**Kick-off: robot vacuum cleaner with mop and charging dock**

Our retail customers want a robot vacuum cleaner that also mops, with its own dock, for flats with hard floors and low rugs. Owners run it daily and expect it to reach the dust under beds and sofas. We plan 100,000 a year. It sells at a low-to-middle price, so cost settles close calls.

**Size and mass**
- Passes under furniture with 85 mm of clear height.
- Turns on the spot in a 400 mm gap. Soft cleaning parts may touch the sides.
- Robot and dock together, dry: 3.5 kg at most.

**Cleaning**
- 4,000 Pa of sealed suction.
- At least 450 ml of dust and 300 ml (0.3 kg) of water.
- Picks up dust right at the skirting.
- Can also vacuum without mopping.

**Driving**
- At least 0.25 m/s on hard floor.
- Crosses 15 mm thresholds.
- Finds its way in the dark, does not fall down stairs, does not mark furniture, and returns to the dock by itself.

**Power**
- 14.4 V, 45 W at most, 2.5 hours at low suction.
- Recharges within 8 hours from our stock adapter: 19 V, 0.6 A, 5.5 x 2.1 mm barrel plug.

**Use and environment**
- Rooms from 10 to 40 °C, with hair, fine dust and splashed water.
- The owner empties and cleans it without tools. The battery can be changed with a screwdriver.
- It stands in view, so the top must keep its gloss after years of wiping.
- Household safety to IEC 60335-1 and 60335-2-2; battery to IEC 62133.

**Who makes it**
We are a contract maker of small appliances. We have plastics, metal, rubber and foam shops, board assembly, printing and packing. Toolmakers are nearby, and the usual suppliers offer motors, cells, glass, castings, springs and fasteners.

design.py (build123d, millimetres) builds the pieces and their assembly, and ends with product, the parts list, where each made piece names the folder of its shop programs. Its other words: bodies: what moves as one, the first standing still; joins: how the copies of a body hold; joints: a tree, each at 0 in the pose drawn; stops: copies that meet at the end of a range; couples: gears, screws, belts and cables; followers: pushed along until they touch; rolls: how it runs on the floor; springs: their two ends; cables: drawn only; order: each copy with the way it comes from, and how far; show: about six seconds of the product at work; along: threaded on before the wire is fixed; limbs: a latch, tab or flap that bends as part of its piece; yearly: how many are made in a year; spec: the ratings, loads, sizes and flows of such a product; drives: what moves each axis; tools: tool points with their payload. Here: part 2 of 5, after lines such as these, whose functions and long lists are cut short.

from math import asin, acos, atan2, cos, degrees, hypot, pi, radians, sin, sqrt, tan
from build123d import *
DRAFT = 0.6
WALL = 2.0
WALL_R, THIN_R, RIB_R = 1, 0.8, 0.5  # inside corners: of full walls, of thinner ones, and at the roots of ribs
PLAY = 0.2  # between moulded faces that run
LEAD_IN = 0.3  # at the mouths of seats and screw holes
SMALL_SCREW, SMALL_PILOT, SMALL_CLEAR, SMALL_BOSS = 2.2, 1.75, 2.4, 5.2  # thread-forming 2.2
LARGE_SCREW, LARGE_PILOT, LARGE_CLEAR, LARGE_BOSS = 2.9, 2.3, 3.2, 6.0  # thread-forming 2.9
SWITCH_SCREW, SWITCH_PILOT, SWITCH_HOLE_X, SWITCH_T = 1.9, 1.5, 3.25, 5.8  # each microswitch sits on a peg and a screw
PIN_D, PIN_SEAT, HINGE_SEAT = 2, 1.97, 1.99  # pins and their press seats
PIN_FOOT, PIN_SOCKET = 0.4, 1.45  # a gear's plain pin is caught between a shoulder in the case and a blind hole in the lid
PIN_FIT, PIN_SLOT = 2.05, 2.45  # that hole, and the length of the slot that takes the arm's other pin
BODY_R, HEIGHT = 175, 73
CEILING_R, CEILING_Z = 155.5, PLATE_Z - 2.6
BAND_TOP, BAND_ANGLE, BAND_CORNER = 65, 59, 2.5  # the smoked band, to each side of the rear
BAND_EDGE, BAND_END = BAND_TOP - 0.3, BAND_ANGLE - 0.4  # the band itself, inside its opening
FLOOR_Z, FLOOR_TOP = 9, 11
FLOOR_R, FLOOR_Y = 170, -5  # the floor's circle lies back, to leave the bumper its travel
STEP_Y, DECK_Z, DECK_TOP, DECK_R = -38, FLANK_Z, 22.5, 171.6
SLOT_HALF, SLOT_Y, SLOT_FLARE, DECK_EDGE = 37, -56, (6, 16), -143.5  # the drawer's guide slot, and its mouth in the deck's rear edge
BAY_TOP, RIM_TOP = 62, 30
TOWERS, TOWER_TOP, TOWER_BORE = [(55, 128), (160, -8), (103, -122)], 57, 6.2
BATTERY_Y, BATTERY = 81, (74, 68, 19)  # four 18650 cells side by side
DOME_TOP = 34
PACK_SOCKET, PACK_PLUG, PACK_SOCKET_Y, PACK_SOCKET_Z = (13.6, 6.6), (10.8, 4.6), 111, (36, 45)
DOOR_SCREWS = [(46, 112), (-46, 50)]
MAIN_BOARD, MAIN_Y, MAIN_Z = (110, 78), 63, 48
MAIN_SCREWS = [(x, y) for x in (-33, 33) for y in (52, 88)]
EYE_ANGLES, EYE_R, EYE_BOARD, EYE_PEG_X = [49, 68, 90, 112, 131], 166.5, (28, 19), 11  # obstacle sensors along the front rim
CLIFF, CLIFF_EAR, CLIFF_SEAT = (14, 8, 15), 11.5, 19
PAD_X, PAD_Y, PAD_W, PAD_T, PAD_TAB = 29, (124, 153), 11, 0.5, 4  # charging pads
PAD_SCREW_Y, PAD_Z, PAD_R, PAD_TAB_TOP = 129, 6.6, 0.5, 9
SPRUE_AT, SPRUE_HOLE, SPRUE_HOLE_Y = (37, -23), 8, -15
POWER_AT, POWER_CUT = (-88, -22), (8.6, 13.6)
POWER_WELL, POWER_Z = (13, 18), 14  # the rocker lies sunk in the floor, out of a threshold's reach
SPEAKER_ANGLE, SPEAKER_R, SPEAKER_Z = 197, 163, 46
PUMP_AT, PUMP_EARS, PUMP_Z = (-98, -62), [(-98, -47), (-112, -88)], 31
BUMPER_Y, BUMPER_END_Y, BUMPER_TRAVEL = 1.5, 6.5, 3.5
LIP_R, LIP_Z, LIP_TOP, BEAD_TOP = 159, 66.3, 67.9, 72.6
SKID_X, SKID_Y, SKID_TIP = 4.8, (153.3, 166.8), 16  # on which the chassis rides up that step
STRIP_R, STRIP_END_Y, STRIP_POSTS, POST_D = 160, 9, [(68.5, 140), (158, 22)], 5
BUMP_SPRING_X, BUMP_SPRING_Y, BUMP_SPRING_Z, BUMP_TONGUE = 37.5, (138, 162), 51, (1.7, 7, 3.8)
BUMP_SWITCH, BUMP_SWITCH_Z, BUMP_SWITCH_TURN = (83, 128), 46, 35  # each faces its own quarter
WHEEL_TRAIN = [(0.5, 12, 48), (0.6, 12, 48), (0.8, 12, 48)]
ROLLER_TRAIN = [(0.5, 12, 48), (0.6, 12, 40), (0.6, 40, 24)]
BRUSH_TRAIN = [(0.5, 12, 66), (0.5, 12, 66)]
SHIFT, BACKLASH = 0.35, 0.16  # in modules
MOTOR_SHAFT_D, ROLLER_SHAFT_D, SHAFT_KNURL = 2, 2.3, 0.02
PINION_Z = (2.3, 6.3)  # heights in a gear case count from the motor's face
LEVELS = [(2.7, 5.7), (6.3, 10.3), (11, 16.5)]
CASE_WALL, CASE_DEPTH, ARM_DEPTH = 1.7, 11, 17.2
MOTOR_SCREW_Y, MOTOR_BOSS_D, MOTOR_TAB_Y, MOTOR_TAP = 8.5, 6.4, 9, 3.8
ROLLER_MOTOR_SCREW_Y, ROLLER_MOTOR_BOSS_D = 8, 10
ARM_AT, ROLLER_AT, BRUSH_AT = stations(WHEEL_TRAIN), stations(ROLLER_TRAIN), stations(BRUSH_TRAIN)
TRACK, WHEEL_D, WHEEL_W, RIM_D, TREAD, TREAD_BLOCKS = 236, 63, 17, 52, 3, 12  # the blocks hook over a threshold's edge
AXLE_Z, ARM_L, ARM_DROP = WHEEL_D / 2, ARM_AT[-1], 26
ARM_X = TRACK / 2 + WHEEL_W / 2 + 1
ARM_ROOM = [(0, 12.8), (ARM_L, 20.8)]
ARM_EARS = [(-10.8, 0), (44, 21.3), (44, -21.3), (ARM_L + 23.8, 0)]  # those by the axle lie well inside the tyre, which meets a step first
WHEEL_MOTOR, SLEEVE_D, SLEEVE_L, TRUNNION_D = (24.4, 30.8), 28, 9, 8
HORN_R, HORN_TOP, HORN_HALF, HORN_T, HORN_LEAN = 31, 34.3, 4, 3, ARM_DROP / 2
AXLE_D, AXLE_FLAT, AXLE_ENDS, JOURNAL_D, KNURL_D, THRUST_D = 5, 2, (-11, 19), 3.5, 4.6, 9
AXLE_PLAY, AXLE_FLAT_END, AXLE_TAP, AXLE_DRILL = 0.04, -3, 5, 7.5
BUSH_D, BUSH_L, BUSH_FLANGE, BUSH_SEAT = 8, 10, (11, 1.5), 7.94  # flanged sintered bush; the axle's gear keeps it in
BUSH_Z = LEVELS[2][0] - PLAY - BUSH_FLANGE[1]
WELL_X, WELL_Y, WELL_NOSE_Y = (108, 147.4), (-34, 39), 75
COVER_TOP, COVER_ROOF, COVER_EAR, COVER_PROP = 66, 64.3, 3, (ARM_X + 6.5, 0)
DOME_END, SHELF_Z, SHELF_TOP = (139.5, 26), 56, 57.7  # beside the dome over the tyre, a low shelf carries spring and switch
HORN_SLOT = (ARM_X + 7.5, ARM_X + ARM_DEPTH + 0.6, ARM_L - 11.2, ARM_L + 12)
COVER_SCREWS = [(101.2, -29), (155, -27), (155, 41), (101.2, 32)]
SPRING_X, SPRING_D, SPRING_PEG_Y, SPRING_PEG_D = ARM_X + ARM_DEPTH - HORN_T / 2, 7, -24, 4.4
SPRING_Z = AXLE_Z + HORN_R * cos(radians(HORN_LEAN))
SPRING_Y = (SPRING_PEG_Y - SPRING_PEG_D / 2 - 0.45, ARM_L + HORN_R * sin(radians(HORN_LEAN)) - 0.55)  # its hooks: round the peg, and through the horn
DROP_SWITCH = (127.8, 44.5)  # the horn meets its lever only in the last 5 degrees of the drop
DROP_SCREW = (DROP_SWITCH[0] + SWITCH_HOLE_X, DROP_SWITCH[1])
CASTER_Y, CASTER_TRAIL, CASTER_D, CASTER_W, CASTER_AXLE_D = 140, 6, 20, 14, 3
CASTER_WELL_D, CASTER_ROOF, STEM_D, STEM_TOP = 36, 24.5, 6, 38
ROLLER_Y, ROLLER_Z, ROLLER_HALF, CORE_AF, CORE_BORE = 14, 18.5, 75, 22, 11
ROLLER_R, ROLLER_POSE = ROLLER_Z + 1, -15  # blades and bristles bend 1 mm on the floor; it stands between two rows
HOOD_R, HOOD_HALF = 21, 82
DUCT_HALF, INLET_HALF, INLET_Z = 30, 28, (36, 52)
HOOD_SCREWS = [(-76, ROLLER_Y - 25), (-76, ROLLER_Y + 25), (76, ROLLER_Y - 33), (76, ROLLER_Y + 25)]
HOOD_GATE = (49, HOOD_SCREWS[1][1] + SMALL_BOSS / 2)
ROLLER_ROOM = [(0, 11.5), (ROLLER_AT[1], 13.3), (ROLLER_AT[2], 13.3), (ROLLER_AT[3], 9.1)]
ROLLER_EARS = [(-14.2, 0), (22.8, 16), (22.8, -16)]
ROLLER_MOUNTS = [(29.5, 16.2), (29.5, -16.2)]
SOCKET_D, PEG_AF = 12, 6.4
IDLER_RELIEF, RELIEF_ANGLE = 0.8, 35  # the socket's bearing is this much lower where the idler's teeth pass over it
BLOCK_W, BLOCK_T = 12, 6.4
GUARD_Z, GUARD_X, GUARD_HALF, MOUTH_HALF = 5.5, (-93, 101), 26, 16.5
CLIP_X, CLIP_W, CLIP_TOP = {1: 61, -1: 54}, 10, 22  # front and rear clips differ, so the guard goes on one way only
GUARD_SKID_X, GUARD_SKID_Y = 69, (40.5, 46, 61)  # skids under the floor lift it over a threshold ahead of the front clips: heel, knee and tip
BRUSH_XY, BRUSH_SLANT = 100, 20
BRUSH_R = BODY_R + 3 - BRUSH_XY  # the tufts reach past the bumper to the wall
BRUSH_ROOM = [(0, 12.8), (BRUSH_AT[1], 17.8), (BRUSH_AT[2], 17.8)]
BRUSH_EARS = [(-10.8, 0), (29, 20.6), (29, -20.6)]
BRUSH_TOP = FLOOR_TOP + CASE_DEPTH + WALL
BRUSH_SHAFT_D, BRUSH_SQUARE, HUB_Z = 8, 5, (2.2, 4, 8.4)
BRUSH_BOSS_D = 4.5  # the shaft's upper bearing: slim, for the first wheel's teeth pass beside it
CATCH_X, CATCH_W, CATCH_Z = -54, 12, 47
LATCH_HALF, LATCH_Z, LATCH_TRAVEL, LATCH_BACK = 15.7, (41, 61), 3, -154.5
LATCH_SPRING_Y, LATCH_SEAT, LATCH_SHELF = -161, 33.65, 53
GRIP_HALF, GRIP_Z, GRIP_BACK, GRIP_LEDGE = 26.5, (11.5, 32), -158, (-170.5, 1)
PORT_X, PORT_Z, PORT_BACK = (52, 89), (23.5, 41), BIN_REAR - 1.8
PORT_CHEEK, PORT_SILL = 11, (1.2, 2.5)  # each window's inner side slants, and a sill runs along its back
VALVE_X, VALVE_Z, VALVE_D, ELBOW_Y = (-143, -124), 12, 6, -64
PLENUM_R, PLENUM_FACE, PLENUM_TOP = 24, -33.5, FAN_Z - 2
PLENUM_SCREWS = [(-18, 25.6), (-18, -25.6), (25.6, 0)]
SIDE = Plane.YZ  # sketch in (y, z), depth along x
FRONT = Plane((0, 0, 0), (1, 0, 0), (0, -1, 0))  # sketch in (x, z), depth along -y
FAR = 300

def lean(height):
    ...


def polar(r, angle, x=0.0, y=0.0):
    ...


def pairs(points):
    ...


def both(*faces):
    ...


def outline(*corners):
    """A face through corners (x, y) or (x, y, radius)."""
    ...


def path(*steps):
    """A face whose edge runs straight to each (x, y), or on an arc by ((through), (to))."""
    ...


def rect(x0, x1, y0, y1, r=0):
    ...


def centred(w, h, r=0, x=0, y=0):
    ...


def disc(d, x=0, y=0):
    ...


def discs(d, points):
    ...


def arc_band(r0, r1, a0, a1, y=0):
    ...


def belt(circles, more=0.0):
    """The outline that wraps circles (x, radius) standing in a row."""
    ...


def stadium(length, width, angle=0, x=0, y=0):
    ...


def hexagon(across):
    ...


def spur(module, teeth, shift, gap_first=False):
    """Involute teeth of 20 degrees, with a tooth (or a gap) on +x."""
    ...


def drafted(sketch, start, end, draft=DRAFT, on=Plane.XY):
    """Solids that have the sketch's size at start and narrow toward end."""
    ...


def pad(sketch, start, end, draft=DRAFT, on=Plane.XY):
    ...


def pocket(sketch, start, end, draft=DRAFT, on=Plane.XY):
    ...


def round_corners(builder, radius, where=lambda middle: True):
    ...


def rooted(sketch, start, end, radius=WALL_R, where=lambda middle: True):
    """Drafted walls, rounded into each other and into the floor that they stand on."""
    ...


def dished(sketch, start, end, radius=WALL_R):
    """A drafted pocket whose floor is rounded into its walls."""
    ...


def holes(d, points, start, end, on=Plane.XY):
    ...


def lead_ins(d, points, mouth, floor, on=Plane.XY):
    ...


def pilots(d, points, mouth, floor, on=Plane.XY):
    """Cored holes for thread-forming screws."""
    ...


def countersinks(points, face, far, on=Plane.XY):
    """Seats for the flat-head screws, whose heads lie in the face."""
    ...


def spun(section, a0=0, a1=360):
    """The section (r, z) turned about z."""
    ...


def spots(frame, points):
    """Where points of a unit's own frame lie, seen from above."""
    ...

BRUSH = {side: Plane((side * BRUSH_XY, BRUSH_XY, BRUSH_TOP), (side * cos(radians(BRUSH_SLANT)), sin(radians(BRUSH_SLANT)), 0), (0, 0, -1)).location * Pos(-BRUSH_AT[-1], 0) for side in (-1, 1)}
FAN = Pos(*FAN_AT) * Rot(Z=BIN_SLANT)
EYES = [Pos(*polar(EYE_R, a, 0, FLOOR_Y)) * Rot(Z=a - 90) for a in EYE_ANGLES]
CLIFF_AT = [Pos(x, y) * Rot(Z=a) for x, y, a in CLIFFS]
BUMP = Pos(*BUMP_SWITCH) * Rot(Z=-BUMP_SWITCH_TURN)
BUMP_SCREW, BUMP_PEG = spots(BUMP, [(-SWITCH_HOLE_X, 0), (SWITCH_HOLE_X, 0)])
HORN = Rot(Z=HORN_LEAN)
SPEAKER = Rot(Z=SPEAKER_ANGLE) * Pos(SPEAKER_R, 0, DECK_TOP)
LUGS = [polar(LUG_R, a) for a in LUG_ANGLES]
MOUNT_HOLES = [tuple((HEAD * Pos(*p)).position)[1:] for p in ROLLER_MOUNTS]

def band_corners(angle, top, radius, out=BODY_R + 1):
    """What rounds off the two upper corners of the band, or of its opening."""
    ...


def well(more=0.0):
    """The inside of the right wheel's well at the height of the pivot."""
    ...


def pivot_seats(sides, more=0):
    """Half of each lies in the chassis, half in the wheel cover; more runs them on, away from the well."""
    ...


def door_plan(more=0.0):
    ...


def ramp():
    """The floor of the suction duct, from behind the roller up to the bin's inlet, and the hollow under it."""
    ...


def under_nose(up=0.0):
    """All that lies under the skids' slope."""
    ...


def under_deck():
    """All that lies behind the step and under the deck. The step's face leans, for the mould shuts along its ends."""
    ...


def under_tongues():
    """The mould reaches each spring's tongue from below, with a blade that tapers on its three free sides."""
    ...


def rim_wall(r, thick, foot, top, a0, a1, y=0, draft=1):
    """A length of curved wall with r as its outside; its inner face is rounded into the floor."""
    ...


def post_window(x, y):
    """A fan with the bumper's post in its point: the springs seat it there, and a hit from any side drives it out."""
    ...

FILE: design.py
def make_chassis():
    floor = disc(2 * FLOOR_R, 0, FLOOR_Y) & rect(-FAR, FAR, STEP_Y - 1, FAR)
    deck = disc(2 * DECK_R) & rect(-FAR, FAR, -FAR, STEP_Y)
    towers, eye_bosses = pairs(TOWERS), [p for at in EYES for p in spots(at, [(0, 0)])]
    cliff_bosses = [p for at in CLIFF_AT for p in spots(at, [(CLIFF_EAR, 0)])]
    pad_screws = pairs([(PAD_X, PAD_SCREW_Y)])
    slant = radians(ARM_DROP) + asin((ARM_ROOM[1][1] - ARM_ROOM[0][1]) / ARM_L)
    arm_stop = ARM_L - ((AXLE_Z - FLOOR_TOP) * cos(slant) - ARM_ROOM[0][1] - CASE_WALL) / sin(slant)
    with BuildPart() as chassis:
        # floor, and the raised deck that carries the drawer
        pad([floor, deck], FLOOR_Z, FLOOR_TOP, 0)
        pad(deck, FLOOR_TOP, DECK_TOP)
        add(rooted(both(rect(DUCT_HALF + WALL + 0.3, FLOOR_R - 5, STEP_Y - WALL, STEP_Y)), FLOOR_TOP, DECK_Z, THIN_R, lambda at: at.Y > STEP_Y - 0.5))  # beside the hood
        add(under_deck(), mode=Mode.SUBTRACT)
        mouth = [(SLOT_HALF, SLOT_Y, 3), (SLOT_HALF, DECK_EDGE + SLOT_FLARE[1]), (SLOT_HALF + SLOT_FLARE[0], DECK_EDGE), (93, DECK_EDGE), (93, -FAR)]
        pocket(outline(*mouth, *((-x, *rest) for x, *rest in reversed(mouth))), DECK_Z, DECK_TOP, 0)
        pocket([outline((DECK_EDGE, z), (DECK_EDGE + 3, z), (DECK_EDGE, z + way * 0.6)) for z, way in ((DECK_Z, 1), (DECK_TOP, -1))], -84, 84, 0, SIDE)  # leads in between bin and tank
        # rim, with four fins on which the bumper's lip slides
        add(both(rim_wall(FLOOR_R - 0.2, 2.2, FLOOR_TOP, DECK_TOP - 0.5, -11.6, 3, FLOOR_Y)))
        add(rim_wall(FLOOR_R - 0.2, 2.4, FLOOR_TOP, RIM_TOP, 36, 144, FLOOR_Y))
        pad(both(*(Pos(0, FLOOR_Y) * Rot(Z=a) * rect(FLOOR_R - 3.1, FLOOR_R - 0.6, -5.9, 5.9) for a in (38.5, 82.5))), FLOOR_TOP, LIP_Z - 0.1)
        add(under_nose(WALL + 0.4) & drafted(disc(2 * FLOOR_R - 3, 0, FLOOR_Y), FLOOR_TOP, RIM_TOP, 0)[0])  # the floor sweeps up in line with the skids
        # walls of the bin bay
        wall = lambda y0, y1: FAN * rect(PLENUM_FACE - 1, PLENUM_FACE + 1.4, y0, y1)
        jamb = outline((86.5, -142.5), (94.8, -142.5), (97.8, -139.2), (86.5, -139.2))
        left = [-face.mirror(Plane.YZ) for face in (wall(-63, 42), jamb)]
        bay = (wall(29.5, 42) + [wall(-63, -29.5), jamb, *left, rect(-78, 78, STEP_Y - WALL, STEP_Y)]) & rect(-FAR, FAR, -FAR, STEP_Y - 0.2)
        add(rooted(bay, DECK_TOP, BAY_TOP - 4, WALL_R, lambda at: -140 < at.Y < STEP_Y - 0.5))
        add(both(rim_wall(DECK_R - 0.2, 2.5, DECK_TOP, BAY_TOP, 270 + 33.2, 270 + BAND_ANGLE + 1, draft=0.9)))
        pad(both(jamb), DECK_TOP, BAY_TOP)
        pocket(centred(CATCH_W + 6, 8, 0, CATCH_X, STEP_Y), BAY_TOP, CATCH_Z - 5)
        # wheel wells
        add(rooted(both(well(WALL + lean(AXLE_Z - FLOOR_TOP))), FLOOR_TOP, AXLE_Z, THIN_R))
        ties = [centred(5, 1.8, 0, x + (4 if x < ARM_X else -4), y) for x, y in COVER_SCREWS]
        pad(discs(LARGE_BOSS, pairs(COVER_SCREWS)) + both(*ties), FLOOR_TOP, AXLE_Z)
        pocket(both(well() & rect(0, FAR, -FAR, arm_stop)), FLOOR_TOP, FLOOR_Z, 0)
        pocket(both(well() & rect(0, FAR, -FAR, arm_stop + lean(AXLE_Z - FLOOR_TOP))), AXLE_Z, FLOOR_TOP)
        dished(both(well()), AXLE_Z, FLOOR_TOP, RIB_R)
        add(pivot_seats((1, -1)), mode=Mode.SUBTRACT)
        # roller mouth, duct ramp and the bin's inlet
        add(drafted(centred(2 * DUCT_HALF - 0.2, FAR), FLOOR_Z, BAY_TOP)[0] & drafted(ramp()[0], -FAR, FAR, 0, SIDE)[0])
        hollow = (drafted(centred(2 * DUCT_HALF - 4.2, FAR), FLOOR_Z, BAY_TOP)[0] & drafted(ramp()[1], -FAR, FAR, 0, SIDE)[0]).solid()
        add(hollow.fillet(THIN_R, [edge for edge in hollow.edges() if edge.length > 5 and edge.center().Z > FLOOR_TOP]), mode=Mode.SUBTRACT)
        pocket(rect(-INLET_HALF, INLET_HALF, *INLET_Z, 2), -STEP_Y - 1, -STEP_Y + 3, 0, FRONT)
        clips = [centred(CLIP_W + 1, 7, 0, x, ROLLER_Y + side * (GUARD_HALF + 1.9)) for side, far in CLIP_X.items() for x in (-far, far)]
        mouth = [centred(2 * HOOD_HALF, 2 * HOOD_R, 0, 0, ROLLER_Y), rect(-HOOD_HALF - BLOCK_T - 0.6, 0, ROLLER_Y - 6.3, ROLLER_Y + 6.3), rect(0, 98, ROLLER_Y - 15, ROLLER_Y + 10.5)]
        pocket(mouth + clips, FLOOR_Z, FLOOR_TOP, 0)
        # battery bay with the seat of its door, and the caster's well
        pad(door_plan(WALL), FLOOR_TOP, FLOOR_TOP + WALL, 0)
        add(rooted(centred(BATTERY[0] + 6, BATTERY[1] + 6, 4, 0, BATTERY_Y), FLOOR_TOP + WALL, DOME_TOP))
        add(rooted(disc(CASTER_WELL_D + 2 * WALL, 0, CASTER_Y), FLOOR_TOP, CASTER_ROOF + WALL))
        add(rooted(disc(STEM_D + 4.4, 0, CASTER_Y), CASTER_ROOF + WALL, STEM_TOP - 0.3))
        pocket(door_plan(PLAY), FLOOR_Z, FLOOR_TOP, 0)
        dished(centred(BATTERY[0] + 2, BATTERY[1] + 2, 2, 0, BATTERY_Y), FLOOR_TOP, DOME_TOP - WALL)
        dished(disc(CASTER_WELL_D, 0, CASTER_Y), FLOOR_Z, CASTER_ROOF)
        pocket(disc(STEM_D + PLAY, 0, CASTER_Y), CASTER_ROOF, STEM_TOP)  # tapers like the stem
        guides = [centred(2, 1.4, 0, BATTERY[0] / 2 + 1.2, BATTERY_Y + y) for y in (-22, 22)] + [centred(1.4, 2, 0, 27.5, BATTERY_Y + side * (BATTERY[1] / 2 + 1.2)) for side in (1, -1)]
        pad(both(*guides), DOME_TOP - WALL, FLOOR_TOP + WALL)  # guide the pack's plug into the socket in the bay's roof
        pad(centred(22, 12, 2, 0, PACK_SOCKET_Y), DOME_TOP, PACK_SOCKET_Z[0] + WALL)
        pocket(centred(18, 8.4, 0.5, 0, PACK_SOCKET_Y), DOME_TOP - WALL - WALL_R, PACK_SOCKET_Z[0])
        pocket(centred(*PACK_SOCKET, 0, 0, PACK_SOCKET_Y), PACK_SOCKET_Z[0], PACK_SOCKET_Z[0] + WALL, 0)
        # towers for the top shell, pedestals of the bumper's switches, seats of its springs
        for x, y in TOWERS:
            foot = DECK_Z if y < STEP_Y else FLOOR_Z
            add(rooted(discs(TOWER_BORE + 4.4, pairs([(x, y)])), foot + WALL, TOWER_TOP))
            pocket(discs(TOWER_BORE + 1, pairs([(x, y)])), foot, TOWER_TOP - WALL)
        add(rooted(both(BUMP * centred(16, 10, 2, 0, -0.5)), FLOOR_TOP, BUMP_SWITCH_Z))
        pocket(both(BUMP * centred(12.4, 6.4, 1, 0, -0.5)), FLOOR_Z, BUMP_SWITCH_Z - WALL)
        pad(discs(SWITCH_SCREW, pairs([BUMP_PEG])), BUMP_SWITCH_Z, BUMP_SWITCH_Z + 3, 0)
        pad(both(BUMP * centred(5.8, 7.6, 0, -SWITCH_HOLE_X - 0.6, -0.5)), BUMP_SWITCH_Z - WALL, BUMP_SWITCH_Z - 6.2)
        pilots(SWITCH_PILOT, pairs([BUMP_SCREW]), BUMP_SWITCH_Z, BUMP_SWITCH_Z - 4.9)
        seat_y = BUMP_SPRING_Y[0]
        seat = rect(BUMP_SPRING_X - 4.2, BUMP_SPRING_X + 4.2, seat_y - 2.2, seat_y + lean(BUMP_SPRING_Z - FLOOR_TOP)) + rect(BUMP_SPRING_X - 1.2, BUMP_SPRING_X + 1.2, seat_y - 11, seat_y - 1)
        add(rooted(both(seat), FLOOR_TOP, BUMP_SPRING_Z + 5, THIN_R, lambda at: at.Y < seat_y - 1.5))
        add(under_tongues(), mode=Mode.SUBTRACT)
        wide, long, high = BUMP_TONGUE
        pad(both(rect(BUMP_SPRING_X - wide / 2, BUMP_SPRING_X + wide / 2, seat_y - 1, seat_y + long, 0.6)), BUMP_SPRING_Z - high / 2, BUMP_SPRING_Z + high / 2)
        pad(disc(8, *SPRUE_AT), FLOOR_Z, GUARD_Z)  # stub of the sprue, behind the guard and level with it
        heel, tip = SKID_Y
        slope = drafted(outline((heel - 2, PAD_Z), (heel, PAD_Z), (tip, SKID_TIP), (tip - 0.1, SKID_TIP + 1), (heel + 5, SKID_TIP + 1), (heel - 2.1, FLOOR_TOP)), -FAR, FAR, 0, SIDE)[0]
        skids = both(*(centred(2, 40, 0, PAD_X + x, heel) for x in (-SKID_X, SKID_X)))
        add([blade & slope for end in (0, RIM_TOP) for blade in drafted(skids, FLOOR_TOP, end)])
        heel, knee, tip = GUARD_SKID_Y
        slope = drafted(outline((heel, FLOOR_Z), (heel + lean(FLOOR_Z - GUARD_Z), GUARD_Z), (knee, GUARD_Z), (tip, FLOOR_Z)), -FAR, FAR, 0, SIDE)[0]
        add([blade & slope for blade in drafted(both(centred(WALL, FAR, 0, GUARD_SKID_X)), FLOOR_Z, 0)])
        pad(SPEAKER * Pos(Z=-DECK_TOP) * rect(-2.2, 0, -6, 6), DECK_TOP, SPEAKER_Z + 8)
        # ribs, bosses and holes
        ribs = both(rect(52, 125.5, 55, 56.4), rect(21, 50, 120.5, 121.9), rect(36, 96, -33, -31.6), rect(44, 45.4, -38.5, -12), rect(64, 65.4, -38.5, -20), rect(149, 167.5, -19, -17.6), rect(149, 166, 5, 6.4),
                    rect(60, 75, 127.3, 128.7), rect(90.4, 108, 126, 127.4), rect(88, 89.4, 40, 68), rect(104, 105.4, 35, 72))
        add(rooted(ribs, FLOOR_TOP, FLOOR_TOP + 5, RIB_R))
        add(rooted(centred(POWER_WELL[0] + 2 * WALL, POWER_WELL[1] + 2 * WALL, 4, *POWER_AT), FLOOR_TOP, POWER_Z + WALL, RIB_R))  # the rocker's well
        dished(centred(*POWER_WELL, 2, *POWER_AT), FLOOR_Z, POWER_Z, THIN_R)
        pocket(centred(*POWER_CUT, 0, *POWER_AT), POWER_Z, POWER_Z + WALL, 0)
        pad(discs(LARGE_BOSS, MAIN_SCREWS), DOME_TOP, MAIN_Z)
        pad(discs(SMALL_BOSS, eye_bosses) + discs(4, [p for at in EYES for p in spots(at, [(EYE_PEG_X, 0)])]), FLOOR_TOP, RIM_TOP + 1)
        pad(discs(1.8, [p for at in EYES for p in spots(at, [(EYE_PEG_X, 0)])]), RIM_TOP + 1, RIM_TOP + 3, 0)
        pad(discs(SMALL_BOSS, cliff_bosses + pad_screws), FLOOR_TOP, CLIFF_SEAT)
        pad(both(*(rect(PAD_X + x - 0.7, PAD_X + x + 0.7, PAD_Y[0], PAD_Y[1] - 2.5) for x in (-SKID_X, 0, SKID_X))) + discs(SMALL_BOSS, pad_screws), FLOOR_Z, PAD_Z + PAD_T)  # lands of the charging pads
        pad(discs(SMALL_BOSS, DOOR_SCREWS), FLOOR_TOP + WALL, FLOOR_TOP + 11)
        pad(discs(SMALL_BOSS, PUMP_EARS), DECK_TOP, PUMP_Z)
        holes(LARGE_CLEAR, towers, TOWER_TOP - WALL, TOWER_TOP)
        pilots(LARGE_PILOT, MAIN_SCREWS, MAIN_Z, DOME_TOP)
        pilots(LARGE_PILOT, pairs(COVER_SCREWS), AXLE_Z, FLOOR_TOP + 1)
        pilots(SMALL_PILOT, eye_bosses, RIM_TOP + 1, FLOOR_TOP + 4)
        pilots(SMALL_PILOT, cliff_bosses, CLIFF_SEAT, FLOOR_TOP)
        pilots(SMALL_PILOT, pad_screws, PAD_Z + PAD_T, CLIFF_SEAT - 1.5)
        pilots(SMALL_PILOT, DOOR_SCREWS, FLOOR_TOP, FLOOR_TOP + 9.5)
        pilots(SMALL_PILOT, PUMP_EARS, PUMP_Z, DECK_TOP)
        holes(5.3, [(x, ELBOW_Y) for x in VALVE_X], DECK_Z, DECK_TOP)
        countersinks(HOOD_SCREWS + [p for side in BRUSH for p in spots(BRUSH[side], BRUSH_EARS)], FLOOR_Z, FLOOR_TOP)
        countersinks(spots(FAN, PLENUM_SCREWS), DECK_Z, DECK_TOP)
        windows = [at * centred(CLIFF[0] + 0.4, CLIFF[1] + 0.4, 1) for at in CLIFF_AT] + discs(BRUSH_SHAFT_D + 4.4, pairs([(BRUSH_XY, BRUSH_XY)]))
        windows += [post_window(x, y) for x, y in pairs(STRIP_POSTS)] + discs(SMALL_BOSS + 2 * BUMPER_TRAVEL + 0.6, pairs([(x, y + BUMPER_Y) for x, y in LUGS[:2]]))
        windows += both(centred(PAD_TAB + 1, 2.4, 0, PAD_X, PAD_Y[1] - 0.6))
        pocket(windows, FLOOR_Z, FLOOR_TOP + WALL_R, 0)
        add(under_nose(), mode=Mode.SUBTRACT)
    return chassis.part


def make_battery_door():
    with BuildPart() as door:
        pad(door_plan(), FLOOR_Z, FLOOR_TOP, 0)
        pad([centred(BATTERY[0] - 6, 1.2, 0, 0, BATTERY_Y + y) for y in (-24, 0, 24)], FLOOR_TOP, FLOOR_TOP + 1)
        pad(disc(4, 0, BATTERY_Y), FLOOR_TOP, FLOOR_TOP + 1, 0)  # stub of the sprue, in the valley between two cells
        countersinks(DOOR_SCREWS, FLOOR_Z, FLOOR_TOP)
    return door.part


def make_charging_pad():
    """z = 0 is its contact face, y = 0 its screw; the solder tab stands up through the floor."""
    end, r = PAD_Y[1] - PAD_SCREW_Y, PAD_R
    start = end - r - PAD_T
    bend = path((start - 2, 0), (start, 0), (polar(r + PAD_T, -45, start, r + PAD_T), (end, r + PAD_T)), (end, PAD_TAB_TOP), (end - PAD_T, PAD_TAB_TOP), (end - PAD_T, r + PAD_T), (polar(r, -45, start, r + PAD_T), (start, PAD_T)), (start - 2, PAD_T))
    with BuildPart() as contact:
        pad(rect(-PAD_W / 2, PAD_W / 2, PAD_Y[0] - PAD_SCREW_Y, start - 1, 1), 0, PAD_T, 0)
        pad(bend, -PAD_TAB / 2, PAD_TAB / 2, 0, SIDE)
        holes(SMALL_CLEAR, [(0, 0)], 0, PAD_T)
    return contact.part


# ---------------------------------------------------------------- gears and their cases
def pinion(bore):
    module, teeth, _ = WHEEL_TRAIN[0]
    with BuildPart() as gear:
        pad(spur(module, teeth, SHIFT), *PINION_Z, 0)
        holes(bore, [(0, 0)], *PINION_Z)
    return gear.part


def make_pinion():
    return pinion(MOTOR_SHAFT_D)


def make_roller_pinion():
    return pinion(ROLLER_SHAFT_D)


def gear_wheel(module, teeth, level, hub):
    """A wheel on one level of a case; the wider ones are cored to a web with three spokes."""
    low, high = LEVELS[level]
    pad(spur(module, teeth, -SHIFT, True), low, high, 0)
    if high - low > 3:
        rim = module * (teeth / 2 - 1.6) - 1.8
        pocket([arc_band(hub / 2, rim, a + 5, a + 115) for a in (0, 120, 240)], low, high - WALL, 2)


def compound_gear(train, stage):
    (module, _, teeth), (next_module, next_teeth, _) = train[stage:stage + 2]
    low, high = LEVELS[stage]
    top = LEVELS[stage + 1][1] + 0.4
    with BuildPart() as gear:
        gear_wheel(module, teeth, stage, 9)
        pad(spur(next_module, next_teeth, SHIFT), high, top, 0)
        holes(PIN_D + PLAY, [(0, 0)], low, top)
        lead_ins(PIN_D + PLAY, [(0, 0)], low, top)
    return gear.part


def make_first_gear():
    return compound_gear(WHEEL_TRAIN, 0)


def make_second_gear():
    return compound_gear(WHEEL_TRAIN, 1)


def make_axle_gear():
    module, _, teeth = WHEEL_TRAIN[2]
    with BuildPart() as gear:
        gear_wheel(module, teeth, 2, 10)
        holes(KNURL_D - 0.1, [(0, 0)], LEVELS[2][0], ARM_DEPTH)
        lead_ins(KNURL_D - 0.1, [(0, 0)], LEVELS[2][0], ARM_DEPTH)
    return gear.part


def make_idler():
    module, _, teeth = ROLLER_TRAIN[1]
    with BuildPart() as gear:
        gear_wheel(module, teeth, 1, 9)
        pad(disc(5), LEVELS[1][1], CASE_DEPTH - 0.3, 0)
        holes(PIN_D + PLAY, [(0, 0)], 0, CASE_DEPTH)
    return gear.part


def make_socket_gear():
    module, _, teeth = ROLLER_TRAIN[2]
    low, high = LEVELS[1]
    with BuildPart() as gear:
        pad(spur(module, teeth, SHIFT), low, high + 0.4, 0)
        pad(disc(SOCKET_D), low, -3.5)
        pad(disc(4), high + 0.4, CASE_DEPTH + WALL - 0.2, 0)
        pocket(centred(PEG_AF + 0.5, PEG_AF + 0.5, 0.5), -3.5, high - 1.6, 1)  # takes the roller's square peg
    return gear.part


def make_brush_gear():
    return compound_gear(BRUSH_TRAIN, 0)


def make_brush_shaft_gear():
    module, _, teeth = BRUSH_TRAIN[1]
    low, high = LEVELS[1]
    shoulder, end, tip = BRUSH_TOP - HUB_Z[2], BRUSH_TOP - HUB_Z[1], BRUSH_TOP - HUB_Z[0] - 0.3
    half = BRUSH_SQUARE / 2
    barb = [(half - 0.2, end - 0.2), (half + 0.25, end + 0.475), (half + 0.25, end + 0.8), (half - 0.4, tip)]
    with BuildPart() as gear:
        gear_wheel(module, teeth, 1, 8)
        pad(disc(2.6), low, low - 3, 0)
        pad(disc(BRUSH_SHAFT_D + 3), high, CASE_DEPTH - 0.3, 0)
        pad(disc(BRUSH_SHAFT_D), high, shoulder)
        pad(centred(BRUSH_SQUARE, BRUSH_SQUARE, 0.5), shoulder, end + 0.3)
        pad(outline(*barb, *((-x, z) for x, z in reversed(barb))), -1.8, 1.8, 0, FRONT)  # the hub snaps over these barbs
        pocket(centred(3, 9), tip, shoulder + 1.2)  # parts them into two prongs, under a solid square that drives
        pocket(disc(2.4), tip, low + 1)
    return gear.part


def gear_case(room, depth, ears, pins, motor_boss, motor_screw_y, mounts=()):
    """A cup with the motor on its back, lid screws at ears, and gear pins at (x, height of the gear's seat)."""
    pad([belt(room, CASE_WALL), *discs(SMALL_BOSS, [*ears, *mounts])], depth, 0)
    pocket(belt(room) - stadium(12, SMALL_BOSS, 0, ears[0][0] - 3.6, 0), depth, WALL)  # the nose's screw stands inside
    for x, seat in pins:
        pad(disc(4.8, x), WALL, seat - PLAY)
        holes(PIN_SEAT, [(x, 0)], PIN_FOOT, depth)
        holes(1.2, [(x, 0)], 0, depth)
        lead_ins(PIN_SEAT, [(x, 0)], seat - PLAY, 0)
    pilots(SMALL_PILOT, ears, depth, 1.5)
    holes(motor_boss + 0.1, [(0, 0)], 0, WALL)
    holes(2.8, [(0, motor_screw_y), (0, -motor_screw_y)], 0, WALL)


def gear_lid(room, depth, ears, pins, mounts=()):
    pad([belt(room, CASE_WALL), *discs(SMALL_BOSS, [*ears, *mounts])], depth, depth + WALL, 0)
    holes(PIN_FIT, [(x, 0) for x in pins], depth, depth + PIN_SOCKET)
    lead_ins(PIN_FIT, [(x, 0) for x in pins], depth, depth + WALL)


# ---------------------------------------------------------------- drive wheels
def make_left_arm():
    with BuildPart() as arm:
        gear_case(ARM_ROOM, ARM_DEPTH, ARM_EARS, [(ARM_AT[1], LEVELS[0][0]), (ARM_AT[2], LEVELS[1][0])], MOTOR_BOSS_D, MOTOR_SCREW_Y)
        pad(disc(12.4, ARM_L), WALL, BUSH_Z)
        round_corners(arm, THIN_R, lambda at: at.Z > WALL - 0.1)
        pad(disc(SLEEVE_D), 0, -SLEEVE_L, 0.9)  # the inner pivot, round the motor
        dished(disc(WHEEL_MOTOR[0] + 0.5), -SLEEVE_L, 0, THIN_R)
        lead_ins(WHEEL_MOTOR[0] + 0.5, [(0, 0)], -SLEEVE_L, 0)
        holes(BUSH_SEAT, [(ARM_L, 0)], 0, BUSH_Z)  # reamed seat of the sintered bush 5 x 8 x 10
        lead_ins(BUSH_SEAT, [(ARM_L, 0)], BUSH_Z, 0)
        horn = outline((-13, 6), (20, 10), (HORN_HALF, HORN_R - 6), (HORN_HALF, HORN_TOP, 3), (-HORN_HALF, HORN_TOP), (-HORN_HALF, HORN_R - 6))
        outside = lambda face: HORN * face - belt(ARM_ROOM, 0.4)
        pad(outside(horn), ARM_DEPTH, ARM_DEPTH - HORN_T)
        pad([outside(outline((x - 0.9, 10), (x + 0.9, 10), (x + 0.9, 22), (x - 0.9, 22))) for x in (0.9 - HORN_HALF, HORN_HALF + 1)], ARM_DEPTH, 1)  # lead the spring's pull down to the back wall
        round_corners(arm, RIB_R, lambda at: at.Y > 10 and at.X < 15 and 1 < at.Z < ARM_DEPTH - HORN_T + 0.1 and hypot(at.X, at.Y) > ARM_ROOM[0][1] + 1)
        pad(HORN * rect(-HORN_HALF, 1.8 - HORN_HALF, 15, HORN_TOP), ARM_DEPTH, 8)  # works the wheel-drop switch
        holes(3, spots(HORN, [(0, HORN_R)]), ARM_DEPTH - HORN_T, ARM_DEPTH)  # for the spring's hook
    return arm.part


def make_right_arm():
    with BuildPart() as arm:
        add(make_left_arm().mirror(Plane.XZ))
    return arm.part


def make_arm_lid():
    """The second pin locates it in a round hole, and the first clocks it in a slot."""
    top, mouth, thrust = ARM_DEPTH + WALL, LEVELS[1][1] + 0.6, LEVELS[2][1] + PLAY
    slot = lambda more: stadium(PIN_SLOT + 2 * more, PIN_FIT + 2 * more, 0, ARM_AT[1])
    with BuildPart() as lid:
        gear_lid(ARM_ROOM, ARM_DEPTH, ARM_EARS, ARM_AT[2:3])
        pad(disc(SMALL_BOSS, ARM_AT[1]), ARM_DEPTH, mouth)
        pocket(slot(0), mouth, ARM_DEPTH + PIN_SOCKET, 0)
        pocket(slot(LEAD_IN), mouth, mouth + LEAD_IN + 0.1, 45)
        pad(disc(THRUST_D, ARM_L), ARM_DEPTH, thrust, 0)  # the axle's gear runs on this, and its gate stays clear of the lid
        pad(disc(TRUNNION_D + 4), top, top + 0.4, 0)
        pad(disc(TRUNNION_D), top, top + 4)  # the outer pivot
        pocket(disc(TRUNNION_D - 4), ARM_DEPTH, top + 2.4)
        holes(JOURNAL_D + PLAY, [(ARM_L, 0)], thrust, top)
        lead_ins(JOURNAL_D + PLAY, [(ARM_L, 0)], thrust, top)
        countersinks(ARM_EARS, top, ARM_DEPTH)
    return lid.part


def make_axle():
    inner, outer = AXLE_ENDS
    seat, r = LEVELS[2][0], (AXLE_D - AXLE_PLAY) / 2
    section = outline((0, inner), (r - 0.3, inner), (r, inner + 0.3), (r, seat), (KNURL_D / 2, seat), (KNURL_D / 2, LEVELS[2][1] - 0.3), (KNURL_D / 2 - 0.3, LEVELS[2][1]),
                      (JOURNAL_D / 2, LEVELS[2][1]), (JOURNAL_D / 2, outer - 0.3), (JOURNAL_D / 2 - 0.3, outer), (0, outer))
    with BuildPart() as axle:
        add(spun(section))
        holes(2.5, [(0, 0)], inner, inner + AXLE_TAP)  # M2.5
        holes(2.05, [(0, 0)], inner, inner + AXLE_DRILL - 0.4)
        pocket(both(rect(AXLE_FLAT, 5, -5, 5)), inner, AXLE_FLAT_END, 0)  # the two flats that turn the wheel
    return axle.part


def tyre_key():
    r = RIM_D / 2
    return spun(outline((r - 1, -1), (r + 0.8, -1), (r + 1, 0), (r + 0.8, 1), (r - 1, 1)))


def make_wheel():
    """z = 0 is its middle plane; the hub is cored from the arm's side."""
    half, seat = WHEEL_W / 2, AXLE_ENDS[0] + WHEEL_W / 2 + 1
    with BuildPart() as wheel:
        pad(disc(RIM_D), 0, half, 1)
        pad(disc(RIM_D), 0, -half, 1)
        pocket(disc(RIM_D - 4), half, WALL - half, 1.2)
        pad([disc(10), *(Rot(Z=a) * rect(4, RIM_D / 2 - 1.2, -0.7, 0.7) for a in range(0, 360, 60))], WALL - half, half - 2)
        round_corners(wheel, THIN_R)
        add(tyre_key())
        pad(disc(8.4), half - 2, half + 0.6, 2)
        pocket(disc(AXLE_D) - both(rect(AXLE_FLAT + 0.02, 5, -5, 5)), seat, seat + 7.8, -DRAFT)
        pocket(disc(AXLE_D + 0.2), seat + 7.8, half + 1, -3)
        pocket(disc(6.4), -half, seat - 2.5)
        holes(2.8, [(0, 0)], -half, seat)
    return wheel.part


def make_tyre():
    half, r, step = WHEEL_W / 2, WHEEL_D / 2, 360 / TREAD_BLOCKS
    with BuildPart() as tyre:
        pad(disc(WHEEL_D), -half, half, 0)
        pocket([arc_band(r - TREAD, r + 1, step * (k + 0.3), step * (k + 0.7)) for k in range(TREAD_BLOCKS)], -half, half, 0)  # grooves right across, so that a straight edge enters them
        pocket(disc(RIM_D), 0, half, 1)
        pocket(disc(RIM_D), 0, -half, 1)
        add(tyre_key(), mode=Mode.SUBTRACT)
    return tyre.part


def make_right_wheel_cover():
    """Once it is screwed down, the spring is hooked from above: through the horn, and over the peg on the shelf."""
    peg, (dome_x, dome_y) = (DROP_SWITCH[0] - SWITCH_HOLE_X, DROP_SWITCH[1]), DOME_END
    ears = [(x + (1.5 if x < ARM_X else -2), y) for x, y in COVER_SCREWS]
    with BuildPart() as cover:
        pad(well(WALL + 0.35) & rect(0, dome_x, -FAR, dome_y), AXLE_Z, COVER_TOP)
        fillet(cover.edges().group_by(Axis.Z)[-1], 1.5)
        pad([well(WALL + 0.35), disc(4.4, *peg)], AXLE_Z, SHELF_TOP)
        round_corners(cover, THIN_R, lambda at: at.Z > SHELF_Z)
        pad([centred(10.6, 10, 1, *p) for p in ears], AXLE_Z, AXLE_Z + COVER_EAR)
        pad([centred(9, 1.4, 0, x + (0.6 if x < ARM_X else -0.6), y + side * 4) for x, y in ears for side in (1, -1)], AXLE_Z + COVER_EAR, AXLE_Z + 12)  # gussets
        dished(well(0.35), AXLE_Z, SHELF_Z, THIN_R)
        dished(well(0.35) & rect(0, dome_x - WALL, -FAR, dome_y - WALL), AXLE_Z, COVER_ROOF, THIN_R)
        pocket(rect(*HORN_SLOT, 1), SHELF_Z, SHELF_TOP, 0)
        add(pivot_seats((1,)), mode=Mode.SUBTRACT)
        holes(LARGE_CLEAR, COVER_SCREWS, AXLE_Z, AXLE_Z + COVER_EAR)
        stop = AXLE_Z + ARM_ROOM[1][1] + CASE_WALL - 0.05
        pad([centred(9, 2, 0, *COVER_PROP), centred(1.6, 12, 0, *COVER_PROP)], COVER_ROOF, stop)  # the arm bears the robot's weight here
        pad(disc(6.4, *COVER_PROP), COVER_TOP, CEILING_Z - PLAY, 0)  # takes a load on the top straight down to it
        pad(disc(SPRING_PEG_D, SPRING_X, SPRING_PEG_Y), SHELF_TOP, CEILING_Z - 0.5)  # the top shell keeps the hook on this peg
        pad([centred(10, 1.6, 0, SPRING_X, SPRING_PEG_Y), rect(SPRING_X - 0.8, SPRING_X + 0.8, WELL_Y[0] - 1, SPRING_PEG_Y)], SHELF_TOP, SPRING_Z - 0.45)
        pad(disc(SWITCH_SCREW, *peg), SHELF_TOP, SHELF_TOP + 3, 0)
        pad(disc(4.4, *DROP_SCREW), SHELF_Z, SHELF_TOP - 6.2)
        pilots(SWITCH_PILOT, [DROP_SCREW], SHELF_TOP, SHELF_TOP - 4.9)
    return cover.part


def make_left_wheel_cover():
    with BuildPart() as cover:
        add(make_right_wheel_cover().mirror(Plane.YZ))
    return cover.part


def coil(outer, wire, length):
    with BuildPart() as spring:
        pad(disc(outer) - disc(outer - 2 * wire), 0, length, 0)
    return spring.part


WHEEL_SPRING = {"wire": 0.8, "outer": SPRING_D, "active_coils": 44, "free_length": 47, "fitted_length": round(SPRING_Y[1] - SPRING_Y[0], 2), "ends": "hooks"}
BUMPER_SPRING = {"wire": 0.45, "outer": 5.6, "active_coils": 14, "free_length": 30, "fitted_length": BUMP_SPRING_Y[1] - BUMP_SPRING_Y[0], "ends": "closed"}
LATCH_SPRING = {"wire": 0.5, "outer": 6, "active_coils": 8, "free_length": 25, "fitted_length": LATCH_SHELF - LATCH_SEAT, "ends": "closed"}


def make_wheel_spring():
    wire, length = WHEEL_SPRING["wire"], WHEEL_SPRING["fitted_length"]
    r = (SPRING_D - wire) / 2
    with BuildPart() as spring:
        pad(disc(SPRING_D) - disc(SPRING_D - 2 * wire), 2 * r - 0.4, length - 2 * r + 0.4, 0)
        pad([rect(-r, r, z - wire / 2, z + wire / 2) for z in (2 * r, length - 2 * r)], -wire / 2, wire / 2, 0, FRONT)
        hooks = [Pos(0, r) * arc_band(r - wire / 2, r + wire / 2, 90, 360), Pos(0, length - r) * arc_band(r - wire / 2, r + wire / 2, 0, 270)]
        pad([hook & rect(-SPRING_D, SPRING_D, 0, length) for hook in hooks], -wire / 2, wire / 2, 0, FRONT)
    return spring.part


def make_bumper_spring():
    return coil(BUMPER_SPRING["outer"], BUMPER_SPRING["wire"], BUMPER_SPRING["fitted_length"])


def make_latch_spring():
    return coil(LATCH_SPRING["outer"], LATCH_SPRING["wire"], LATCH_SPRING["fitted_length"])


# ---------------------------------------------------------------- caster
def make_caster_fork():
    """About its stem, at its true height."""
    top, gap = CASTER_ROOF - 0.6, CASTER_W / 2 + 0.4
    with BuildPart() as fork:
        pad(disc(CASTER_WELL_D - 3), top - WALL, top, 0)
        pad(disc(STEM_D + 4), top, CASTER_ROOF - 0.05, 0)
        pad(disc(STEM_D), top, STEM_TOP)
        cheek = outline((-13, top - 1), (9, top - 1), (-CASTER_TRAIL + 3.5, 6.2, 3), (-CASTER_TRAIL - 4.5, 6.2, 3))
        add([blade & drafted(cheek, -FAR, FAR, 0, SIDE)[0] for blade in drafted(both(rect(gap - 0.15, gap + 2.6, -20, 20)), top - 1, 5)])
        holes(CASTER_AXLE_D + PLAY, [(-CASTER_TRAIL, CASTER_D / 2)], -20, 20, SIDE)
        pilots(LARGE_PILOT, [(0, 0)], STEM_TOP, top)
    return fork.part


def make_caster_roller():
    half, r, bore = CASTER_W / 2, CASTER_D / 2, CASTER_AXLE_D / 2 - 0.02
    with BuildPart() as roller:
        add(spun(path((bore, -half), (r - 2, -half), ((r - 0.6, -half / 2), (r, 0)), ((r - 0.6, half / 2), (r - 2, half)), (bore, half))))
        for side in (1, -1):
            add(spun(outline((3.4, side * half), (r - 3.6, side * half), (r - 3.9, side), (3.7, side))), mode=Mode.SUBTRACT)
    return roller.part


# ---------------------------------------------------------------- cleaning head
def hood_section(more):
    r = HOOD_R + more
    foot, turn = r / cos(radians(DRAFT)) + lean(ROLLER_Z - FLOOR_TOP), DRAFT
    return path((ROLLER_Y - foot, FLOOR_TOP), polar(r, 180 - turn, ROLLER_Y, ROLLER_Z), ((ROLLER_Y, ROLLER_Z + r), polar(r, turn, ROLLER_Y, ROLLER_Z)), (ROLLER_Y + foot, FLOOR_TOP))


def duct_end(z):
    """The duct's end leans with the bay's wall, and closes on it round the inlet."""
    return STEP_Y - lean(z - FLOOR_TOP), z


def duct_section(more):
    return outline(duct_end(FLOOR_TOP), (ROLLER_Y, FLOOR_TOP), (ROLLER_Y, ROLLER_Z + HOOD_R + more - 0.3), duct_end(INLET_Z[1] + more + 0.5))

def make_roller_hood():
    across = lambda section, x0, x1: drafted(section, -FAR, FAR, 0, SIDE)[0] & drafted(rect(x0, x1, -FAR, FAR), FLOOR_TOP, BAY_TOP)[0]
    end = HOOD_HALF + WALL
    (y0, z0), (y1, z1) = sorted(MOUNT_HOLES)
    flange = outline((y0 - 5, FLOOR_TOP), (ROLLER_Y + 12, FLOOR_TOP), (y1 + 5, z1 + 4, 3), (y1 - 4, z1 + 4, 2), (y0 - 4, z0 + 4, 2))
    with BuildPart() as hood:
        add(across(hood_section(WALL), -end, end + 1))
        add(across(duct_section(WALL), -DUCT_HALF - WALL, DUCT_HALF + WALL))
        add(across(flange, HOOD_HALF - 0.7, end + 1))  # carries the gear case
        pocket(rect(end, FAR, -FAR, FAR), 0, BAY_TOP, 0)
        round_corners(hood, WALL_R, lambda at: abs(at.X) > DUCT_HALF)
        pad(rect(-end - BLOCK_T - 0.6, -HOOD_HALF, ROLLER_Y - 8.3, ROLLER_Y + 8.3), FLOOR_TOP, ROLLER_Z + BLOCK_W / 2 + WALL + 0.1)
        pad(discs(SMALL_BOSS, HOOD_SCREWS), FLOOR_TOP, FLOOR_TOP + 10.5)
        pad(centred(1.8, 10, 0, HOOD_SCREWS[2][0], HOOD_SCREWS[2][1] + 6.5), FLOOR_TOP, FLOOR_TOP + 5)  # this boss stands off, clear of the driver
        pad(rect(HOOD_GATE[0] - 4, HOOD_GATE[0] + 4, ROLLER_Y + HOOD_R + 1, HOOD_GATE[1]), FLOOR_TOP, FLOOR_TOP + 2.5)  # tab for the gate
        room, duct = across(hood_section(0), -HOOD_HALF, HOOD_HALF - 0.3).solid(), across(duct_section(0), -DUCT_HALF, DUCT_HALF).solid()
        sides = lambda solid: solid.edges().filter_by(lambda edge: abs(edge.center().X) > 1).sort_by(Axis.Z)
        add([room.fillet(WALL_R, sides(room)[2:]), duct.fillet(WALL_R, sides(duct)[-2:])], mode=Mode.SUBTRACT)
        pocket(rect(-HOOD_HALF - BLOCK_T - 0.6, -HOOD_HALF + 2, ROLLER_Y - 6.3, ROLLER_Y + 6.3), FLOOR_TOP, ROLLER_Z + BLOCK_W / 2 + 0.1)  # takes the bearing block
        holes(SOCKET_D + 0.8, [(ROLLER_Y, ROLLER_Z)], HOOD_HALF - 2, end, SIDE)
        holes(SMALL_CLEAR, MOUNT_HOLES, HOOD_HALF - 2, end, SIDE)
        pilots(SMALL_PILOT, HOOD_SCREWS, FLOOR_TOP, FLOOR_TOP + 9)
    return hood.part


def make_roller_gear_case():
    thrust = LEVELS[1][0] - PLAY
    relief = Pos(ROLLER_AT[3], 0) * arc_band(SOCKET_D / 2 - 1, SOCKET_D / 2 + 2.5, 180 - RELIEF_ANGLE, 180 + RELIEF_ANGLE)
    with BuildPart() as case:
        gear_case(ROLLER_ROOM, CASE_DEPTH, ROLLER_EARS, [(ROLLER_AT[1], LEVELS[0][0]), (ROLLER_AT[2], LEVELS[1][0])], ROLLER_MOTOR_BOSS_D, ROLLER_MOTOR_SCREW_Y, ROLLER_MOUNTS)
        pad(disc(SOCKET_D + 3.6, ROLLER_AT[3]), WALL, thrust)
        pocket(relief, thrust, thrust - IDLER_RELIEF)
        pocket(disc(SOCKET_D + 0.1, ROLLER_AT[3]), 0, CASE_DEPTH, -DRAFT)
        pilots(SMALL_PILOT, ROLLER_MOUNTS, 0, CASE_DEPTH - 1.5)
    return case.part


def make_roller_gear_lid():
    with BuildPart() as lid:
        gear_lid(ROLLER_ROOM, CASE_DEPTH, ROLLER_EARS, ROLLER_AT[1:3])
        holes(4 + PLAY, [(ROLLER_AT[3], 0)], CASE_DEPTH, CASE_DEPTH + WALL)
        lead_ins(4 + PLAY, [(ROLLER_AT[3], 0)], CASE_DEPTH, CASE_DEPTH + WALL)
        countersinks(ROLLER_EARS, CASE_DEPTH + WALL, CASE_DEPTH)
    return lid.part


def tee(more, tip):
    """The foot that slides into the roller's core, and a blade out to the tip."""
    a, neck, foot = CORE_AF / 2, 1 + more, 2 + more
    half = [(a - 3.4 - more, foot), (a - 1.6 + more, foot), (a - 1.6 + more, neck), (a, neck), tip]
    return [*half, *((x, -y) for x, y in reversed(half))]


def make_roller_core():
    with BuildPart() as core:
        pad(hexagon(CORE_AF) - hexagon(CORE_BORE) - [Rot(Z=a) * outline(*tee(0.1, (CORE_AF, 1.1))) for a in range(0, 360, 60)], -ROLLER_HALF, ROLLER_HALF, 0)
    return core.part


def make_roller_blade():
    with BuildPart() as blade:
        pad(outline(*tee(0, (ROLLER_R, 0.4))), PLAY - ROLLER_HALF, ROLLER_HALF - PLAY, 0)
    return blade.part


def make_bristle_strip():
    with BuildPart() as strip:
        pad(outline(*tee(0, (CORE_AF / 2 + 0.5, 1))), PLAY - ROLLER_HALF, ROLLER_HALF - PLAY, 0)
        pad(discs(1.9, [(0, 6 * k) for k in range(-12, 13)]), CORE_AF / 2, ROLLER_R, -6, SIDE)
    return strip.part


def roller_cap():
    """z = 0 bears on the core's end."""
    pad(disc(27), 0, 2.5, 0)
    pad(hexagon(CORE_BORE - 0.04), 0, -8)


def make_roller_drive_cap():
    with BuildPart() as cap:
        roller_cap()
        pad(centred(PEG_AF + 0.3, PEG_AF + 0.3, 0.8), 2.5, 9)
        pad(centred(PEG_AF + 0.15, PEG_AF + 0.15, 0.8), 9, 11.7, 8)  # tapered, so that the roller tilts out
        pocket(disc(7), -8, 0.3)
        pocket(disc(3.2), 0.3, 10)
    return cap.part


def make_roller_idle_cap():
    with BuildPart() as cap:
        roller_cap()
        pad(disc(6.6), 2.5, 6.6)
        pocket(disc(7), -8, -1.5)
        holes(2.96, [(0, 0)], 6.6, -2)
        lead_ins(2.96, [(0, 0)], 6.6, 0)
    return cap.part


def make_felt_washer():
    with BuildPart() as felt:
        pad(disc(18) - disc(6.5), 0, 2, 0)
    return felt.part


def make_bearing_block():
    """About the roller's pin, with y up."""
    foot = FLOOR_Z - ROLLER_Z
    with BuildPart() as block:
        pad(outline((-BLOCK_W / 2, foot), (BLOCK_W / 2, foot), (BLOCK_W / 2, BLOCK_W / 2, 3), (-BLOCK_W / 2, BLOCK_W / 2, 3)), 0, BLOCK_T)
        holes(5.92, [(0, 0)], 0, 4)  # seat of the sintered bush 3 x 6 x 4
        lead_ins(5.92, [(0, 0)], 0, 4)
        holes(3.6, [(0, 0)], 0, BLOCK_T)
        pocket(rect(-4, 4, foot + 1.8, -4.8, 0.5), 0, BLOCK_T - 1.8)
    return block.part


GUARD_RAMP = [(GUARD_HALF - 4, GUARD_Z), (GUARD_HALF + 1.5, GUARD_Z), (GUARD_HALF + 1, GUARD_Z + 2.5)]
CLIP_LOOP = [(GUARD_HALF, GUARD_Z), (GUARD_HALF + 0.6, CLIP_TOP - 1.4), (GUARD_HALF + 2.4, CLIP_TOP - 1.4), (GUARD_HALF + 3.9, GUARD_Z)]
CLIP_BARB = [(GUARD_HALF + 5.1, GUARD_Z), (GUARD_HALF + 5.3, FLOOR_TOP + 0.1), (GUARD_HALF + 6, FLOOR_TOP + 0.1)]


def make_roller_guard():
    top, edge = GUARD_Z + 1.8, GUARD_HALF
    clip = outline((edge - 1.4, GUARD_Z), *CLIP_LOOP, *CLIP_BARB, (edge + 6, FLOOR_TOP + 0.7), (edge + 4.6, FLOOR_TOP + 3.5), (edge + 3.7, CLIP_TOP, 1), (edge - 0.7, CLIP_TOP, 1))
    with BuildPart() as guard:
        pad(rect(*GUARD_X, -edge, edge, 5), GUARD_Z, FLOOR_Z)
        pocket(outline(*GUARD_RAMP), -FAR, FAR, 0, SIDE)  # rides over a rug's pile
        pocket(rect(GUARD_X[0] + 3, GUARD_X[1] - 2, 3.5 - edge, edge - 3.5, 2), FLOOR_Z, top)
        pad(rect(-HOOD_HALF - BLOCK_T - 1.8, -HOOD_HALF - 2, -5, 5), top, FLOOR_Z)  # holds the bearing block up
        pocket(centred(2 * ROLLER_HALF + 8, 2 * MOUTH_HALF, 3), GUARD_Z, top, 0)
        add([blank & drafted(face, -FAR, FAR, 0, SIDE)[0] for face, x in zip(both(clip), CLIP_X.values()) for blank in drafted(both(centred(CLIP_W, FAR, 0, x)), GUARD_Z, CLIP_TOP)])
    return guard.part


LIP_SECTION = [(0, 0), (-6, 0), (-6, -1), (-1.2, -1), (2.4, -GUARD_Z), (3, -GUARD_Z)]  # its edge lies on the floor


def make_scraper_lip():
    with BuildPart() as lip:
        pad(outline(*LIP_SECTION), -ROLLER_HALF, ROLLER_HALF, 0, SIDE)
    return lip.part


# ---------------------------------------------------------------- side brushes
def make_brush_case():
    with BuildPart() as case:
        gear_case(BRUSH_ROOM, CASE_DEPTH, BRUSH_EARS, [(BRUSH_AT[1], LEVELS[0][0])], MOTOR_BOSS_D, MOTOR_SCREW_Y)
        pad(disc(BRUSH_BOSS_D, BRUSH_AT[2]), WALL, LEVELS[1][0] - PLAY)
        holes(2.6 + PLAY, [(BRUSH_AT[2], 0)], CASE_DEPTH, WALL + 0.8)
        lead_ins(2.6 + PLAY, [(BRUSH_AT[2], 0)], LEVELS[1][0] - PLAY, 0)
    return case.part


def make_brush_lid():
    top = CASE_DEPTH + WALL
    with BuildPart() as lid:
        gear_lid(BRUSH_ROOM, CASE_DEPTH, BRUSH_EARS, BRUSH_AT[1:2])
        pad(disc(BRUSH_SHAFT_D + 4, BRUSH_AT[2]), top, top + WALL, 0)  # bearing, and pilot in the floor
        holes(BRUSH_SHAFT_D + PLAY, [(BRUSH_AT[2], 0)], CASE_DEPTH, top + WALL)
        lead_ins(BRUSH_SHAFT_D + PLAY, [(BRUSH_AT[2], 0)], CASE_DEPTH, top)
        holes(SMALL_CLEAR, BRUSH_EARS, CASE_DEPTH, top)
    return lid.part


def make_brush_hub():
    low, seat, top = HUB_Z
    arms = [Rot(Z=a) * rect(4, 16, -2.9, 2.9, 1) for a in (0, 120, 240)]
    with BuildPart() as hub:
        pad(disc(20), low, seat, 0)
        pad(arms, low, seat + 2.2)
        pad(disc(10), seat, top)
        pocket([Rot(Z=a) * rect(6.5, 17, -1.55, 1.55) for a in (0, 120, 240)], seat, top, 0)  # channels for the tufts
        pocket(centred(BRUSH_SQUARE + 0.15, BRUSH_SQUARE + 0.15, 0.3), top, low)
        pocket(centred(BRUSH_SQUARE + 1.2, BRUSH_SQUARE + 1.2, 0.3), low, seat)  # leaves a ledge for the shaft's barbs
    return hub.part


def make_tuft():
    """As the floor bends it: free, its tip hangs 2 mm lower."""
    seat, lands = HUB_Z[1], BRUSH_R - 14
    droop = outline((16, seat), (17, seat), (lands, 0), (FAR, 0), (FAR, 1), (lands, 1), (17, seat + 2), (16, seat + 2))
    with BuildPart() as tuft:
        pad(rect(6.6, 18, -1.5, 1.5), seat, seat + 2, 0)
        strands = [outline((17, 0.5 * k - 0.3), (BRUSH_R, 2.1 * k - 0.5), (BRUSH_R, 2.1 * k + 0.5), (17, 0.5 * k + 0.3)) for k in range(-2, 3)]
        add([s & drafted(droop, -10, 10, 0, FRONT)[0] for s in drafted(strands, -1, 8, 0)])
    return tuft.part


# ---------------------------------------------------------------- bin drawer: band, latch, bin, filter, tank and mop
def band_room(inner, outer, low=0, high=HEIGHT):
    return spun(rect(inner, outer, low, high), 195, 345)


def grip_plan(more=0.0):
    return rect(-GRIP_HALF - more, GRIP_HALF + more, GRIP_Z[0] - more, GRIP_Z[1] + more, 3.5 + more)


def ports(more, back):
    """The two windows, from the band's face in to y = back."""
    plan = rect(PORT_X[0] - more, PORT_X[1] + more, PORT_Z[0] - more, PORT_Z[1] + more, 2 + more)
    front, x = -sqrt(BODY_R ** 2 - PORT_X[0] ** 2), PORT_X[0] - more * 1.15
    cheek = outline((x - PORT_CHEEK, 2 * front - PORT_BACK), (x + 2 * PORT_CHEEK, 2 * PORT_BACK - front), (0, 2 * PORT_BACK - front), (0, 2 * front - PORT_BACK))
    return both(drafted(plan, 176, -back, DRAFT, FRONT)[0] - drafted(cheek, 0, HEIGHT, 0))


def latch_window():
    return rect(-LATCH_HALF - 0.3, LATCH_HALF + 0.3, LATCH_Z[0] - LATCH_TRAVEL, LATCH_Z[1] + 0.05, 5)


def band_ends():
    return band_corners(BAND_END - 0.05, BAND_EDGE, BAND_CORNER - 0.3)
